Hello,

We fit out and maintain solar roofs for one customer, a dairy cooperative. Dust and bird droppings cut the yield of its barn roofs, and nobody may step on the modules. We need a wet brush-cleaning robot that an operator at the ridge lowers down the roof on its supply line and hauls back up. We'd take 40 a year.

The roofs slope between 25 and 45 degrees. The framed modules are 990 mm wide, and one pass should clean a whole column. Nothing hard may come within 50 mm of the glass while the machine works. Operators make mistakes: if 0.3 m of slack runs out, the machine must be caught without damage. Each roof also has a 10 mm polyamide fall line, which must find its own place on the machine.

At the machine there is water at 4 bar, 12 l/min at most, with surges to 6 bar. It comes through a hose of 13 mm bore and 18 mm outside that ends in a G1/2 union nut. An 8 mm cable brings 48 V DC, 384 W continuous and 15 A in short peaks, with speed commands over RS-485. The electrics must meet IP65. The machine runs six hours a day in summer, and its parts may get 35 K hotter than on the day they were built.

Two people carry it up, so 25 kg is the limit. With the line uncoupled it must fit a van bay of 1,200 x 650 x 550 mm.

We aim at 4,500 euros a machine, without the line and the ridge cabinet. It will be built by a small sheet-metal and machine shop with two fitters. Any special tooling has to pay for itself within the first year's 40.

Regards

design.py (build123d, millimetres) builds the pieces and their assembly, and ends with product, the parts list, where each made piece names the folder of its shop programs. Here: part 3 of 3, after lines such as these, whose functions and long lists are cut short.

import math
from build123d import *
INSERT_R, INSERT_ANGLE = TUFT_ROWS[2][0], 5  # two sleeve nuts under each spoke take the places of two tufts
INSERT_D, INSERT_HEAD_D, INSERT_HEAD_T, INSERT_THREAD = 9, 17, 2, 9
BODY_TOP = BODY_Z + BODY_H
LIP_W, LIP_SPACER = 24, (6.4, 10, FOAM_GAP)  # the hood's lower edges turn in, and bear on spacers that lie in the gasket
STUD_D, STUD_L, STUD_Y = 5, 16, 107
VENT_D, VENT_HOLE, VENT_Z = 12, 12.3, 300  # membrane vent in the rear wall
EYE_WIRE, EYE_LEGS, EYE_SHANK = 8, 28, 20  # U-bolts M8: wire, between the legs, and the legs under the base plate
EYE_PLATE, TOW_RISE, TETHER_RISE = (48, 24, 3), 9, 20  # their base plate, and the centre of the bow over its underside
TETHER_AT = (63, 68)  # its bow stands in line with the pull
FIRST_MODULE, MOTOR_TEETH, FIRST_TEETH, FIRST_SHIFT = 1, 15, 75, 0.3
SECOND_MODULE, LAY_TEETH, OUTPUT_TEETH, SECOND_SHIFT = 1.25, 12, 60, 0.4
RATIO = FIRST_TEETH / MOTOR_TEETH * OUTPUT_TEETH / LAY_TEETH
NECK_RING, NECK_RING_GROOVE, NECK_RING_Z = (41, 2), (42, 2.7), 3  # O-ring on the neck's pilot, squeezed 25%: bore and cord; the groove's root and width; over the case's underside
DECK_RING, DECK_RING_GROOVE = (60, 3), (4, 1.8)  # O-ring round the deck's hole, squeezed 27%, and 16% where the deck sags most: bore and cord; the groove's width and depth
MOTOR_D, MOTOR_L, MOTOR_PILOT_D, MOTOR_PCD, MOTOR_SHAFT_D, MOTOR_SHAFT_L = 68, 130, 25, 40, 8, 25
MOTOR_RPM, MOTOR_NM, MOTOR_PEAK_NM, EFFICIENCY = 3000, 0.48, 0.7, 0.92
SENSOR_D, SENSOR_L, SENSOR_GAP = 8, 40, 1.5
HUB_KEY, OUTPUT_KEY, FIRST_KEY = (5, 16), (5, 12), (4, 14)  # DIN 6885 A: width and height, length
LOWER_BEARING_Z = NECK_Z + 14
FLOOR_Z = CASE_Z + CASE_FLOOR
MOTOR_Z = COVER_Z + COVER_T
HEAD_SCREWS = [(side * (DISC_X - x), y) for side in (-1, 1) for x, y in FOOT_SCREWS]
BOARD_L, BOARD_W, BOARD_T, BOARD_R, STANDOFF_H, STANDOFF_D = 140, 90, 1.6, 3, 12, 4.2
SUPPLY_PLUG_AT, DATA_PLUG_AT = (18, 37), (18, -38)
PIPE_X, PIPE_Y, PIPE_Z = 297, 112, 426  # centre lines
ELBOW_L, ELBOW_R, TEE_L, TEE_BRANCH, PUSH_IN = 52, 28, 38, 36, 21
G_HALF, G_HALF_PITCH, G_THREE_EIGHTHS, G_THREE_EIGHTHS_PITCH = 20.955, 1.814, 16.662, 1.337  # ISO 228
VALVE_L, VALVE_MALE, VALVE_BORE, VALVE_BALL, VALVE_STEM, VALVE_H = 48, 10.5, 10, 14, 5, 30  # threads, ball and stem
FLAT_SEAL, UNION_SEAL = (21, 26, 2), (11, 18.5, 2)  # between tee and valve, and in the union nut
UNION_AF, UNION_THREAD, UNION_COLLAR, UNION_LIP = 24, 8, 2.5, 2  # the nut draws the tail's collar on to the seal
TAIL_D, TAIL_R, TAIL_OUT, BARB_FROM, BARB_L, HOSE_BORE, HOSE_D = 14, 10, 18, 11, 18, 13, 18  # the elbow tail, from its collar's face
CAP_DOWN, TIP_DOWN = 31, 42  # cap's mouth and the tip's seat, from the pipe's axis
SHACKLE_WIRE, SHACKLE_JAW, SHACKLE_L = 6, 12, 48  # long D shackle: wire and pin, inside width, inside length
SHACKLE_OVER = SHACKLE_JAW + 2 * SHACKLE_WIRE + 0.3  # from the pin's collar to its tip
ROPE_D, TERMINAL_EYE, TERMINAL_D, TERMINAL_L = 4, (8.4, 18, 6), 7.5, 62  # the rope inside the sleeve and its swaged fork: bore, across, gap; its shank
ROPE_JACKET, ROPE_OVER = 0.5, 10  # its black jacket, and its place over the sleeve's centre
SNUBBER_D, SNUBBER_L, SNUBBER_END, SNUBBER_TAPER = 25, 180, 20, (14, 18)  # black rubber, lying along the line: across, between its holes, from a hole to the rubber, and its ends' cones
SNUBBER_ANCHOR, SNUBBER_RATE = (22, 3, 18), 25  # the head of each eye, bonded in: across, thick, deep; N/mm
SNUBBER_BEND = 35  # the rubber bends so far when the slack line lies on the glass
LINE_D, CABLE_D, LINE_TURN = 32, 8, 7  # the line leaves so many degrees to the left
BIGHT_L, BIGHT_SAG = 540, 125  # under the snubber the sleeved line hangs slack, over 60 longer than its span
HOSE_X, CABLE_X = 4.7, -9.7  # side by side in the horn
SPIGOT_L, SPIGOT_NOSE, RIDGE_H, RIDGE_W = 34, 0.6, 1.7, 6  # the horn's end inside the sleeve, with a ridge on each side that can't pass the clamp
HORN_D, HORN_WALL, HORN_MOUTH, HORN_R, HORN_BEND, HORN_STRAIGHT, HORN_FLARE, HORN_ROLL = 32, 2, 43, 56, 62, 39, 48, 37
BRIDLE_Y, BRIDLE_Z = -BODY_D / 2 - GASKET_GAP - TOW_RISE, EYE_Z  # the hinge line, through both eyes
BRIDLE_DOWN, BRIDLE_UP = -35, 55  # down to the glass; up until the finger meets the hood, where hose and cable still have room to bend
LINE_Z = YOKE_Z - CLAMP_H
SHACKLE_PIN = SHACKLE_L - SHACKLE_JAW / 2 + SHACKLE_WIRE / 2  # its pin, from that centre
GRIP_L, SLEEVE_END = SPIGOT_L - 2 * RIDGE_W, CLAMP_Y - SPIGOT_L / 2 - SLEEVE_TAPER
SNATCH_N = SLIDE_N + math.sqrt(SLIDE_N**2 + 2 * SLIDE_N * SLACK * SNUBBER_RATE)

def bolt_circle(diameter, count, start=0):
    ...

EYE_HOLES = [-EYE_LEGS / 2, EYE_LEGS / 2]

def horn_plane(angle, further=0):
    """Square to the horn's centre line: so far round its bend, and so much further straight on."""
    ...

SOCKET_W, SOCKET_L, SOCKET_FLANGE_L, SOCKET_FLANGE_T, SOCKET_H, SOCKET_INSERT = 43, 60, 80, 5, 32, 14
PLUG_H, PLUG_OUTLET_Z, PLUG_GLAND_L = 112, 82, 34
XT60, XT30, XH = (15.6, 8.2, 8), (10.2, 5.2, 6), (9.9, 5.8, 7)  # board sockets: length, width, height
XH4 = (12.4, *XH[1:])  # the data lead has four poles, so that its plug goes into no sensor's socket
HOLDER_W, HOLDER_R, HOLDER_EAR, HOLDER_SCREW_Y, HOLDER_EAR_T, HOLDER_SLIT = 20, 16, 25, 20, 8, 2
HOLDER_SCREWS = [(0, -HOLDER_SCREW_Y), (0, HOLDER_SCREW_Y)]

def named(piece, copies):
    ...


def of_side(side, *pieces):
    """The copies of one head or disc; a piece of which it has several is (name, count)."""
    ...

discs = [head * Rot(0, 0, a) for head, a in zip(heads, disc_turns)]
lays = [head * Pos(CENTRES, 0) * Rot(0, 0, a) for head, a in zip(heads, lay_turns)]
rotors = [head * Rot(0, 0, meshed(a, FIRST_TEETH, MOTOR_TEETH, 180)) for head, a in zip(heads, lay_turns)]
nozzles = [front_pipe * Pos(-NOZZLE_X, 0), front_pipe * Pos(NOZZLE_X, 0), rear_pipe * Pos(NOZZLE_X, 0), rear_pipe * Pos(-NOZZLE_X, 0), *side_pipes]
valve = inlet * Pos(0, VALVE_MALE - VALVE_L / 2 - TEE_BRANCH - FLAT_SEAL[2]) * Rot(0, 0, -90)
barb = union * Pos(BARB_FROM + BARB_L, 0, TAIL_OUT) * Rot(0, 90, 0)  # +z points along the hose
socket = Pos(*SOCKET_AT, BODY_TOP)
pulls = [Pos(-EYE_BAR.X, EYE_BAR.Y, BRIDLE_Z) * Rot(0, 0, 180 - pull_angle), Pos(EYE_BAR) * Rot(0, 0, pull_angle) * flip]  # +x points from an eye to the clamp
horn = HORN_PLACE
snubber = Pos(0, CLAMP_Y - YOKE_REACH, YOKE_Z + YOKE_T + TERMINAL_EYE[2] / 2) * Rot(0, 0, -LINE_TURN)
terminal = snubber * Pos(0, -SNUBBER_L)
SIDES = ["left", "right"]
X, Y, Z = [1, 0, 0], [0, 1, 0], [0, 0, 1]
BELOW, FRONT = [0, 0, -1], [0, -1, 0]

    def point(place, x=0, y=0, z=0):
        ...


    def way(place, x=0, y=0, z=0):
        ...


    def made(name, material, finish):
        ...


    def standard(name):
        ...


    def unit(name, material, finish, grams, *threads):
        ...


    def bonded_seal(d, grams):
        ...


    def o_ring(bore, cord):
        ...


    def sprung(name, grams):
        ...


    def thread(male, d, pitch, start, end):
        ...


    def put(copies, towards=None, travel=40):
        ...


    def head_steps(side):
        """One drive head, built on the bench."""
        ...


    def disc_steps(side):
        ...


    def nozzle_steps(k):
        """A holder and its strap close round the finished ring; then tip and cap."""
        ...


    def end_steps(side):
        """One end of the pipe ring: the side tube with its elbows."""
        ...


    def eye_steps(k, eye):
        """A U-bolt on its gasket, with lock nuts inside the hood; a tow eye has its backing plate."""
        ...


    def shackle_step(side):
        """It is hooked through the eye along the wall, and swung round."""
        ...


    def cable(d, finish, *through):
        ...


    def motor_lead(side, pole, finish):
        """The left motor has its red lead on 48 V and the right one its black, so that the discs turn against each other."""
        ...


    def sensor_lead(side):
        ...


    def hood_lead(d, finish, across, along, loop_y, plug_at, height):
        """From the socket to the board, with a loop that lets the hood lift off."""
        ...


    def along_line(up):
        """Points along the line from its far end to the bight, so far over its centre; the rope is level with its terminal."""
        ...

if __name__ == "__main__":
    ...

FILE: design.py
    def through_horn(across):
        """Points along the horn, so far to one side of its centre line."""
        planes = [horn_plane(0, -SPIGOT_L), horn_plane(0), horn_plane(HORN_BEND / 2), horn_plane(HORN_BEND), horn_plane(HORN_BEND, HORN_STRAIGHT), horn_plane(HORN_BEND, HORN_STRAIGHT + HORN_FLARE)]
        return [("bridle", point(horn * Location(plane), across), way(horn * Location(plane), z=1)) for plane in planes]

    SNUBBER = f"rubber mooring snubber {SNUBBER_D} x {SNUBBER_L}, EPDM, {SNUBBER_RATE} N/mm, works to 2 kN, with bonded-in A4 eyes 8.4 and a 9 kN safety chain inside"
    MOTOR = "DC motor 68 x 130, permanent magnet, 48 V 150 W, 4 A, 3000 rpm, 0.48 N m, class F with 130 C thermal switch, shaft 8 with cross hole"
    VALVE = "mini ball valve G1/2, male to male, butterfly handle, 15 bar"
    TAIL = "elbow hose tail with G1/2 union nut and crimp ferrule, for 13 mm hose, 20 bar"
    EYE = "U-bolt eye M8 x 28 with welded base plate, {} high, stainless A4, 300 kg in any direction"
    EYE_THREADS = [thread(True, 8, 1.25, [x, 0, -EYE_SHANK], [x, 0, -3]) for x in EYE_HOLES]
    CONNECTOR = "industrial connector size 6B, 6 x 16 A, IP65, bulkhead socket with flange gasket, and side-entry plug with M20 gland"
    KEY = "parallel key DIN6885 A {0} x {0} x {1}, steel C45"

    product = {
        "name": "Twin-disc solar panel cleaning robot",
        "yearly": 40,
        "pieces": {
            **made("Deck", "aluminium 5052-H32", "aluminium"),
            **made("Cross bar", "aluminium 5052-H32", "aluminium"),
            **made("Hood", "aluminium 5052-H32", "aluminium"),
            **made("Side plate", "aluminium 5052-H32", "aluminium"),
            **made("Tether rib", "aluminium 5052-H32", "aluminium"),
            **made("Backing plate", "aluminium 6061-T6", "anodised aluminium"),
            **made("Hood gasket", "foam", "black foam"),
            **made("Eye gasket", "rubber EPDM", "black rubber"),
            **made("Head gasket", "rubber NBR", "black rubber"),
            **made("Cover gasket", "rubber NBR", "black rubber"),
            **made("Gear case", "aluminium 6061-T6", "aluminium"),
            **made("Gear cover", "aluminium 6061-T6", "aluminium"),
            **made("Bearing neck", "aluminium 6061-T6", "anodised aluminium"),
            **made("Outer spacer", "aluminium 6061-T6", "aluminium"),
            **made("Inner spacer", "aluminium 6061-T6", "aluminium"),
            **made("Wheel spacer", "aluminium 6061-T6", "aluminium"),
            **made("Spindle", "stainless steel 316", "stainless steel"),
            **made("Output wheel", "case-hardening steel 16MnCr5", "blackened steel"),
            **made("Layshaft", "case-hardening steel 16MnCr5", "blackened steel"),
            **made("First wheel", "acetal (POM)", "white plastic"),
            **made("Motor pinion", "stainless steel 303", "stainless steel"),
            **made("Hub", "aluminium 6061-T6", "anodised aluminium"),
            **made("Hub cap", "aluminium 6061-T6", "anodised aluminium"),
            **made("Spoke cross", "aluminium 6061-T6", "anodised aluminium"),
            **made("Brush ring", "HDPE", "#e4e2d2 plastic"),
            **made("Controller board", "FR4", "green"),
            **made("Front tube", "stainless steel 316", "stainless steel"),
            **made("Side tube", "stainless steel 316", "stainless steel"),
            **made("Rear tube", "stainless steel 316", "stainless steel"),
            **made("Pipe post", "aluminium 6061-T6", "anodised aluminium"),
            **made("Post cap", "aluminium 6061-T6", "anodised aluminium"),
            **made("Yoke", "stainless steel 316", "stainless steel"),
            **made("Bridle stay", "stainless steel 316", "stainless steel"),
            **made("Line clamp", "aluminium 6061-T6", "black anodised aluminium"),
            **made("Line horn", "PA12", "black plastic"),
            **made("Cord grip", "PA12", "black plastic"),
            "Hood stud": standard(f"STUD M{STUD_D}x{STUD_L}"),
            "Hood spacer": unit("aluminium round spacer, plain, bore {}, outside {}, {} long".format(*LIP_SPACER), "aluminium 6061-T6", "aluminium", 0.3),
            "Hood nut": unit("serrated flange nut M5, DIN 6923, stainless A2", "stainless steel 304", "stainless steel", 2.1, thread(False, STUD_D, 0.8, [0, 0, 0], [0, 0, 5])),
            "Vent": unit("pressure-equalising vent M12 x 1.5, ePTFE membrane, with O-ring, IP68", "PA6", "black plastic", 2, thread(True, VENT_D, 1.5, [0, 0, -10], [0, 0, 0])),
            "Vent nut": standard("ISO4035 M12x1.5"),
            "Tow eye": unit(EYE.format(TOW_RISE + (EYE_LEGS + EYE_WIRE) // 2), "stainless steel 316", "stainless steel", 63, *EYE_THREADS),
            "Tether eye": unit(EYE.format(TETHER_RISE + (EYE_LEGS + EYE_WIRE) // 2), "stainless steel 316", "stainless steel", 72, *EYE_THREADS),
            "Eye nut": standard("ISO7040 M8"),
            "Post seal": bonded_seal(5, 0.35),
            "Socket seal": bonded_seal(4, 0.15),
            "Head screw": standard("ISO7380 M6x16"),
            "Dowel": {"bought": "ISO2338 4x20"},

            "Grease nipple": unit("straight cone-head grease nipple, M6 x 1, zinc-plated", "zinc steel", "zinc steel", 3.1, thread(True, 6, 1, [0, 0, -5.5], [0, 0, 0])),
            "Cover screw": standard("ISO4762 M5x20"),
            "Neck screw": standard("ISO10642 M4x12"),
            "Neck O-ring": o_ring(*NECK_RING),
            "Deck O-ring": o_ring(*DECK_RING),
            "Shaft seal": unit("rotary shaft seal 20 x 35 x 7, type AS, nbr", "rubber", "black rubber", 10),
            "Neck circlip": sprung("bore circlip DIN 472 35 x 1.5, groove 37 x 1.6", 3.3),
            "Spindle circlip": sprung("shaft circlip DIN 471 17 x 1, groove 16.2 x 1.1", 0.8),
            "Layshaft circlip": sprung("shaft circlip DIN 471 12 x 1, groove 11.5 x 1.1", 0.5),
            "Main bearing outer": {"bought": "BEARING 6003"},
            "Main bearing inner": {"bought": "BEARING 6003"},
            "Layshaft bearing outer": {"bought": "BEARING 608"},
            "Layshaft bearing inner": {"bought": "BEARING 608"},
            "Output key": unit(KEY.format(*OUTPUT_KEY), "steel C45", "bright steel", 2.1),
            "First key": unit(KEY.format(*FIRST_KEY), "steel C45", "bright steel", 1.2),
            "Hub key": unit("parallel key DIN6885 A 5 x 5 x 16, stainless A4", "stainless steel 316", "stainless steel", 2.9),
            "Magnet": {"bought": "MAGNET 6x3"},
            "Motor": unit(MOTOR, "steel", "black paint", 1820, *[thread(False, 5, 0.8, [x, y, 0], [x, y, 8]) for x, y in bolt_circle(MOTOR_PCD, 4, 45)]),
            "Motor shaft": unit(MOTOR, "steel", "bright steel", 21),
            "Pinion pin": sprung("slotted spring pin ISO 8752 2.5 x 12, heavy duty, 4.38 kN", 0.3),
            "Motor screw": standard("ISO4762 M5x12"),
            "Speed sensor": unit("Hall sensor M8 x 1, 5 V, open collector, IP67", "brass", "nickel", 12, thread(True, SENSOR_D, 1, [0, 0, 0], [0, 0, SENSOR_L - 8])),
            "Sensor nut": standard("ISO4035 M8x1"),
            "Spindle screw": standard("ISO7380 M6x20"),
            "Hub screw": standard("ISO7380 M6x16"),
            "Ring insert": unit("sleeve nut M6 x 12, sleeve 9, flat head 17, hexagon socket 4, stainless A2", "stainless steel 304", "stainless steel", 7.1, thread(False, 6, 1, [0, 0, 0], [0, 0, -INSERT_THREAD])),
            "Ring screw": standard("ISO7380 M6x12"),
            "Bristles": unit("nylon bristle tufts, 0.6 mm filament with flagged tips, 76 long, with anchor staples", "PA6", "#2c3236 plastic", 590),
            "Standoff": unit("self-clinching standoff M3 x 12, blind, stainless", "stainless steel 304", "stainless steel", 1.1, thread(False, 3, 0.5, [0, 0, STANDOFF_H], [0, 0, STANDOFF_H - 5])),
            "Board screw": standard("ISO4762 M3x6"),
            "Supply socket": unit("XT60 connector, 30 A, board socket and plug", "PA6", "yellow plastic", 3),
            "Supply plug": unit("XT60 connector, 30 A, board socket and plug", "PA6", "yellow plastic", 4),
            "Motor socket": unit("XT30 connector, 15 A, board socket and plug", "PA6", "yellow plastic", 1),
            "Motor plug": unit("XT30 connector, 15 A, board socket and plug", "PA6", "yellow plastic", 1),
            "Signal socket": unit("JST XH connector, 3 poles, 3 A, board socket and plug", "PA6", "white plastic", 0.4),
            "Signal plug": unit("JST XH connector, 3 poles, 3 A, board socket and plug", "PA6", "white plastic", 0.4),
            "Data socket": unit("JST XH connector, 4 poles, 3 A, board socket and plug", "PA6", "white plastic", 0.5),
            "Data plug": unit("JST XH connector, 4 poles, 3 A, board socket and plug", "PA6", "white plastic", 0.5),
            "Power socket": unit(CONNECTOR, "aluminium", "#4c504e paint", 115),
            "Socket lever": unit(CONNECTOR, "stainless steel 304", "stainless steel", 25),
            "Power plug": unit(CONNECTOR, "aluminium", "#4c504e paint", 190),
            "Socket screw": standard("ISO4762 M4x16"),
            "Socket nut": standard("ISO10511 M4"),
            "Elbow": unit("press elbow 90 deg, 22 mm, with EPDM rings, 16 bar", "stainless steel 316", "stainless steel", 75),
            "Tee": unit("press tee 22 x G1/2 x 22, with EPDM rings, 16 bar", "stainless steel 316", "stainless steel", 100, thread(False, G_HALF, G_HALF_PITCH, [0, -TEE_BRANCH, 0], [0, 13 - TEE_BRANCH, 0])),
            "Valve body": unit(VALVE, "brass", "nickel", 95, thread(True, G_HALF, G_HALF_PITCH, [-VALVE_L / 2, 0, 0], [VALVE_MALE - VALVE_L / 2, 0, 0]),
                               thread(True, G_HALF, G_HALF_PITCH, [VALVE_L / 2, 0, 0], [VALVE_L / 2 - VALVE_MALE, 0, 0])),
            "Valve handle": unit(VALVE, "aluminium", "#e0353a paint", 10),
            "Sealing ring": unit("flat sealing ring 21 x 26 x 2, for G1/2", "PA6", "white plastic", 0.5),
            "Union seal": unit("flat fibre washer 11 x 18.5 x 2, for a G1/2 union", "PA6", "white plastic", 0.4),
            "Hose tail": unit(TAIL, "brass", "nickel", 38),
            "Union nut": unit(TAIL, "brass", "nickel", 23, thread(False, G_HALF, G_HALF_PITCH, [0, 0, -UNION_SEAL[2] - UNION_THREAD], [0, 0, 0])),
            "Nozzle holder": unit("sprayer nozzle holder for 22 mm pipe, G3/8, with O-ring and strainer, 20 bar", "PA6-GF30", "black plastic", 16,
                                  thread(True, G_THREE_EIGHTHS, G_THREE_EIGHTHS_PITCH, [0, 0, 1 - CAP_DOWN], [0, 0, -TIP_DOWN]),
                                  *[thread(False, 4, 0.7, [x, y, -HOLDER_SLIT / 2], [x, y, -HOLDER_EAR_T]) for x, y in HOLDER_SCREWS]),
            "Holder strap": unit("two-screw strap for a sprayer nozzle holder, 22 mm pipe", "PA6-GF30", "black plastic", 8),
            "Holder screw": standard("ISO4762 M4x16"),
            "Nozzle tip": unit("flat-fan nozzle tip 110-03, 1.4 l/min at 4 bar", "acetal (POM)", "#2f62b5 plastic", 2),
            "Nozzle cap": unit("nozzle cap nut G3/8", "PA6-GF30", "#e0353a plastic", 9, thread(False, G_THREE_EIGHTHS, G_THREE_EIGHTHS_PITCH, [0, 0, 0], [0, 0, CAP_DOWN - TIP_DOWN - 2])),
            "Pinch screw": standard("ISO4762 M4x16"),
            "Post screw": standard("ISO7380 M5x12"),
            "Shackle": unit("long D shackle 6 mm, stainless A4, 250 kg", "stainless steel 316", "stainless steel", 36,
                            thread(False, SHACKLE_WIRE, 1, [SHACKLE_PIN, SHACKLE_JAW / 2, 0], [SHACKLE_PIN, SHACKLE_JAW / 2 + SHACKLE_WIRE, 0])),
            "Shackle pin": unit("screw pin M6 for a 6 mm shackle, stainless A4", "stainless steel 316", "stainless steel", 8, thread(True, SHACKLE_WIRE, 1, [0, 0, 8 - SHACKLE_OVER], [0, 0, -SHACKLE_OVER])),
            "Line sleeve": unit("protective hose sleeve 32 x 2, plain EPDM", "rubber EPDM", "#34363a rubber", 11),
            "Snubber": unit(SNUBBER, "rubber EPDM", "#34363a rubber", 90),
            "Snubber eye": unit(SNUBBER, "stainless steel 316", "stainless steel", 27),
            "Rope terminal": unit("swaged fork terminal for 4 mm wire rope, holes 8.4, stainless A4, breaks at 9 kN", "stainless steel 316", "stainless steel", 34),
            "Rope screw": standard("ISO7380 M8x25"),
            "Rope nut": standard("ISO7040 M8"),
            "Clamp screw": standard("ISO4762 M6x60"),
            "Clamp nut": standard("ISO7040 M6"),
        },
        "bodies": {
            "frame": ["Deck-1"],
            **{f"{name} disc": of_side(side, "Spindle", ("Main bearing inner", 2), "Inner spacer", "Wheel spacer", "Output key", "Output wheel", "Spindle circlip", "Hub key", "Hub", "Hub cap",
                                       "Spindle screw", "Spoke cross", ("Hub screw", 4), "Brush ring", ("Ring insert", 8), ("Ring screw", 8), "Bristles") for side, name in enumerate(SIDES)},
            **{f"{name} layshaft": of_side(side, "Layshaft", ("Layshaft bearing inner", 2), ("First key", 2), "First wheel", ("Magnet", 2), "Layshaft circlip") for side, name in enumerate(SIDES)},
            **{f"{name} rotor": of_side(side, "Motor shaft", "Motor pinion", "Pinion pin") for side, name in enumerate(SIDES)},
            "bridle": ["Line horn-1", "Cord grip-1", "Line sleeve-1", "Yoke-1", *of_side(0, "Snubber eye", "Rope screw", "Rope nut"),
                       *[copy for piece in ("Shackle", "Shackle pin", "Bridle stay", "Line clamp", "Clamp screw", "Clamp nut") for copy in named(piece, 2)]],
            "rope end": ["Snubber-1", "Rope terminal-1", *of_side(1, "Snubber eye", "Rope screw", "Rope nut")],
            "valve handle": ["Valve handle-1"],
        },
        # Every screw and nut without a nylon insert or teeth is set with medium threadlocker
        "joins": [
            *[[plate, "Hood-1", "weld"] for plate in named("Side plate", 2)],  # TIG, watertight along the outer corner
            ["Tether rib-1", "Hood-1", "weld"],  # TIG, the ends of both legs to the front and rear walls
            ["Hood gasket-1", "Deck-1", "glue"],  # by its adhesive back
            # studs and standoffs clinch themselves into the sheet, and leave no hole in it
            *[[copy, host, "press"] for copies, host in ((named("Hood stud", 10), "Hood-1"), (named("Standoff", 6), "Deck-1")) for copy in copies],
            # each tuft is driven in along its hole and anchored by a staple
            *[[copy, of_side(side, host)[0], "press"] for side in (0, 1) for piece, host in (
                (("Dowel", 2), "Gear case"), ("Shaft seal", "Bearing neck"), (("Main bearing inner", 2), "Spindle"), (("Layshaft bearing inner", 2), "Layshaft"),
                (("Magnet", 2), "First wheel"), ("Pinion pin", "Motor pinion"), ("Bristles", "Brush ring")) for copy in of_side(side, piece)],
            *[[copy, "Controller board-1", "solder"] for copy in named("Supply socket", 1) + named("Motor socket", 2) + named("Signal socket", 2) + named("Data socket", 1)],
            # the fittings are pressed in a jig, which takes up the tubes' lengths
            *[[tube, fitting, "crimp"] for tube, fittings in (
                ("Front tube-1", ("Tee-1", "Elbow-1")), ("Front tube-2", ("Tee-1", "Elbow-2")), ("Side tube-1", ("Elbow-1", "Elbow-3")),
                ("Side tube-2", ("Elbow-2", "Elbow-4")), ("Rear tube-1", ("Elbow-3", "Elbow-4"))) for fitting in fittings],
            *[[collar, tube, "clamp"] for collars in (named("Nozzle holder", 6), named("Holder strap", 6), named("Pipe post", 4), named("Post cap", 4))
              for collar, tube in zip(collars, ("Front tube-1", "Front tube-2", "Rear tube-1", "Rear tube-1", "Side tube-1", "Side tube-2"))],
            *[[half, "Line sleeve-1", "clamp"] for half in named("Line clamp", 2)],
            *[[pin, stay, "linked"] for pin, stay in zip(named("Shackle pin", 2), named("Bridle stay", 2))],
        ],
        "joints": [
            *[{"name": f"{name} {body}", "type": "hinge", "on": "frame", "moves": f"{name} {body}", "at": point(places[side], z=z), "axis": Z}
              for body, places, z in (("disc", discs, LOWER_BEARING_Z), ("layshaft", lays, FLOOR_Z), ("rotor", rotors, MOTOR_Z)) for side, name in enumerate(SIDES)],
            # the shackles slide round in the eyes; the pull of the line sets the bridle's angle
            {"name": "bridle", "type": "hinge", "on": "frame", "moves": "bridle", "at": [0, BRIDLE_Y, BRIDLE_Z], "axis": [-1, 0, 0], "range": [BRIDLE_DOWN, BRIDLE_UP], "slack": True, "holds_by": "load",
             "after": {"snubber": SNUBBER_BEND}},
            {"name": "snubber", "type": "hinge", "on": "bridle", "moves": "rope end", "at": point(snubber, y=-SNUBBER_END - SNUBBER_ANCHOR[2]), "axis": way(snubber, -1), "range": [0, SNUBBER_BEND],
             "flexes": "Snubber-1", "holds_by": "load"},
            {"name": "valve", "type": "hinge", "on": "frame", "moves": "valve handle", "at": point(valve), "axis": way(valve, z=-1), "range": [0, 90], "holds_by": ["Valve handle-1", "Valve body-1"]},
        ],
        "stops": [{"joint": "bridle", "at": BRIDLE_UP, "between": ["Line horn-1", "Hood-1"]}],
        "couples": [couple for side, name in enumerate(SIDES) for couple in (
            {"follows": f"{name} layshaft", "drive": f"{name} disc", "ratio": -OUTPUT_TEETH / LAY_TEETH, "between": of_side(side, "Layshaft", "Output wheel")},
            {"follows": f"{name} rotor", "drive": f"{name} layshaft", "ratio": -FIRST_TEETH / MOTOR_TEETH, "between": of_side(side, "Motor pinion", "First wheel")})],
        # each brush carries 100 N at a mean radius of 0.22 m: 6.6 N m on wet glass (friction 0.3); the rating is reached at a friction of 0.5, the current limit at 0.73
        "drives": [{"joint": f"{name} disc", "by": of_side(side, "Motor", "Motor shaft"), "rated": round(MOTOR_NM * RATIO * EFFICIENCY, 1), "peak": round(MOTOR_PEAK_NM * RATIO * EFFICIENCY, 1),
                    "speed": round(MOTOR_RPM * 6 / RATIO), "brake": False} for side, name in enumerate(SIDES)],
        "tools": [{"on": f"Brush ring-{side + 1}", "at": point(discs[side], INSERT_R), "payload_kg": 0} for side in (0, 1)],
        # Rails: 48 V, 5 A running, 8 A rated and 12 A peak, from the cabinet at the ridge, whose latching stop button cuts it: white cable (2 x 1.5 mm2 and a 0.25 mm2 pair, 8 across),
        #   power plug, red and black leads, J1 and the 15 A fuse F1. The cabinet gives 52 V, as 20 m of cable lose 4.3 at 8 A. 5 V, 0.1 A, from the converter U1.
        # Left motor: 7.5 A fuse F2, J2, red and black leads, MOSFET Q1; comparator U5 and latch U6 end each pulse at 5.9 A, whatever U2 does.
        # Right motor: F3, J3 and Q2, with its leads the other way round. Each motor has a thermal switch in its own circuit; neither has a brake.
        # Speed sensors: 5 V and the inputs of U2, at J4 (left) and J5 (right), grey three-core leads.
        # Speed commands: RS-485 to U3 at the four-pole J6, violet lead. U2's firmware, which is to cap both motors at 7.8 A together in continuous running, and to stop them when the link falls silent, is no part of this design.
        "cables": [
            cable(LINE_D, "#34363a rubber", *along_line(0), ("bridle", [-50, SLEEVE_END - BIGHT_L / 2, LINE_Z - BIGHT_SAG], [0.1, 1, 0]), ("bridle", [0, SLEEVE_END, LINE_Z], Y)),
            # the rope, 7 x 19 stainless, 9 kN, carries the machine from the anchor at the ridge; it leaves the sleeve by a hole in its top where the bight begins
            cable(ROPE_D + 2 * ROPE_JACKET, "#34363a plastic", *along_line(ROPE_OVER), ("rope end", point(terminal, y=-TERMINAL_L), way(terminal, y=1))),
            cable(HOSE_D, "#e8484c rubber", *through_horn(HOSE_X), ("frame", [121, -268, 280], [1, -0.35, 0.6]), ("frame", [154, -285, 314], [0, -0.2, 1]), ("frame", [102, -232, 348], [-1, 0.8, 0.55]),
                  ("frame", point(barb, z=4), way(barb, z=-1)), ("frame", point(barb, z=-2), way(barb, z=-1))),
            # its bow gives the slack for the bridle's whole swing
            cable(CABLE_D, "white plastic", *through_horn(CABLE_X), ("frame", [72, -238, 305], [0.15, 0.4, 1]), ("frame", [88, -180, 370], [0.15, 0, 1]), ("frame", [102, -212, 450], [0.1, 0.1, 1]),
                  ("frame", [109, -160, 487], [0.1, 1, -0.15]), ("frame", point(socket, 0, -SOCKET_L / 2 - PLUG_GLAND_L, PLUG_OUTLET_Z), Y)),
            *[motor_lead(side, pole, finish) for side in (0, 1) for pole, finish in ((1, "red plastic"), (-1, "black plastic"))],
            *[sensor_lead(side) for side in (0, 1)],
            hood_lead(3, "red plastic", 7, 12, 55, SUPPLY_PLUG_AT, XT60[2]),
            hood_lead(3, "black plastic", -7, 12, 55, SUPPLY_PLUG_AT, XT60[2]),
            hood_lead(3.5, "#6a4c9c plastic", 0, -12, -45, DATA_PLUG_AT, XH4[2]),
            # a wire strop ties the pipe ring to the tether eye, which also takes the site's own fall line, a polyamide rope
            cable(4, "stainless steel", ("frame", [*TETHER_AT, BODY_TOP + 23], [-1, 0, 0]), ("frame", [22, 82, 410], [-0.4, 0.4, 1]), ("frame", [24, PIPE_Y, PIPE_Z + 17], [0.4, 1, 0]),
                  ("frame", [54, PIPE_Y + 18, 416], [0.9, -0.2, -0.8]), ("frame", [82, 92, 394], [0.2, -1, -0.3]), ("frame", [*TETHER_AT, BODY_TOP + 23], [-1, 0, 0])),
        ],
        "order": [
            put("Deck-1"), put(named("Standoff", 6), BELOW, 20), put("Hood gasket-1", Z, 20), put(named("Hood spacer", 10), Z, 20), put("Cross bar-1", BELOW, 20), put(named("Head gasket", 2), Z, 20),
            *head_steps(0), put("@left head", Z, 140), *head_steps(1), put("@right head", Z, 140), put(named("Head screw", len(HEAD_SCREWS)), BELOW, 60),
            {"group": "controller", "steps": [put("Controller board-1"), *[
                put([f"{kind} {part}-{k + 1}" for part in ("socket", "plug")], Z, 20) for kind, count in (("Supply", 1), ("Motor", 2), ("Signal", 2), ("Data", 1)) for k in range(count)]]},
            put("@controller", Z, 60), put(named("Board screw", 6), Z, 60),
            {"group": "spray ring", "steps": [
                put("Tee-1"), put("Front tube-1", [-1, 0, 0]), put("Front tube-2", X), put("Rear tube-1", Y), *end_steps(0), *end_steps(1),
                put("Sealing ring-1", way(valve, 1), 20), put(["Valve body-1", "Valve handle-1"], way(valve, 1)), *[step for k in range(len(nozzles)) for step in nozzle_steps(k)]]},
            {"group": "hood", "steps": [
                put("Hood-1"), put(named("Hood stud", 10), Z, 20), put("Tether rib-1", X, 290), put("Side plate-1", [-1, 0, 0], 20), put("Side plate-2", X, 20),
                *[step for k, eye in enumerate(("Tow eye-1", "Tow eye-2", "Tether eye-1")) for step in eye_steps(k, eye)], put("Vent-1", Y, 20), {"put": ["Vent nut-1"], "path": [[0, -60, 0], [0, 0, -160]]},
                put(["Power socket-1", "Socket lever-1", "Power plug-1"], Z), put(named("Socket seal", 4), Z, 130), put(named("Socket screw", 4), Z, 130), put(named("Socket nut", 4), BELOW, 220),
                put(named("Pipe post", 4), Z), put(named("Post seal", 8), BELOW, 220), put(named("Post screw", 8), BELOW, 220),
                put("@spray ring", Z, 140), put(named("Post cap", 4), Z), put(named("Pinch screw", 8), Z)]},
            put("@hood", Z, 220), put(named("Hood nut", 10), BELOW, 20), *disc_steps(0), *disc_steps(1), shackle_step(0), shackle_step(1),
            {"group": "yoke", "steps": [
                put("Yoke-1"), put(["Snubber-1", *named("Snubber eye", 2)], Z, 30), put("Rope terminal-1", way(terminal, y=-1), 30), put(named("Rope screw", 2), BELOW), put(named("Rope nut", 2), Z, 30)]},
            # hose and cable are drawn through the horn before its jaw goes in, and get their tail and plug afterwards
            {"group": "line clamp", "steps": [put("Line horn-1"), put("Cord grip-1", way(horn, z=1), 30), put("Line sleeve-1", FRONT, 50), put("Line clamp-1", Z, 30), put("Line clamp-2", BELOW, 30), put("@yoke", Z, 30)]},
            put("@line clamp", FRONT, 160), put(named("Bridle stay", 2), Z, 30), *[put(f"Shackle pin-{side + 1}", way(pulls[side], y=-1)) for side in (0, 1)],
            put(named("Clamp screw", 2), Z, 70), put(named("Clamp nut", 2), BELOW, 20),
            # the line is coupled last, and parts again at union nut, plug and shackles
            put("Union seal-1", way(valve, 1), 20), put(["Hose tail-1", "Union nut-1"], way(valve, 1)),
        ],
        "show": [
            {"move": {"valve": 90}, "seconds": 0.5},
            {"move": {"valve": 0, "left disc": 180, "right disc": -180}, "seconds": 1},
            {"move": {"left disc": 900, "right disc": -900, "bridle": 25}, "seconds": 1.5, "steady": True},
            {"move": {"left disc": 1800, "right disc": -1440, "bridle": 10}, "seconds": 1.5, "steady": True},
            {"move": {"left disc": 2520, "right disc": -2520, "bridle": 0}, "seconds": 1.5, "steady": True},
        ],
        "spec": {
            "grams": 18000,
            "volts": 48,
            "watts": 384,
            "ip": 65,
            "mates": [["Tee-1", "G1/2"]],
            "loads": [
                {"on": "Rope terminal-1", "newtons": 500 * math.ceil(SNATCH_N / 500), "way": way(terminal, y=-1)},  # the snatch, along the rope, rounded up to 1.5 kN
                {"on": "Line clamp-1", "newtons": 300, "way": FRONT},  # a jerk on sleeve, hose or cable
                {"on": "Tether eye-1", "newtons": 2900, "way": FRONT},  # a catch, at the eye's rating; the same slide on 1 m of the fall line gives 1.6 kN
                {"on": "Rear tube-1", "newtons": 190, "way": Z},  # carried by its pipe ring
                {"in": "Rear tube-1", "bar": 6}, *[{"joint": f"{name} disc", "newton_metres": round(MOTOR_PEAK_NM * RATIO * EFFICIENCY, 1)} for name in SIDES]],
            "flows": [{"of": "water", "bar": 4, "in": point(barb, z=-2), "out": point(nozzle, z=-TIP_DOWN - 4), "open": {"valve": 0}, "shut": {"valve": 90}, "bore": 5} for nozzle in nozzles],
        },
    }
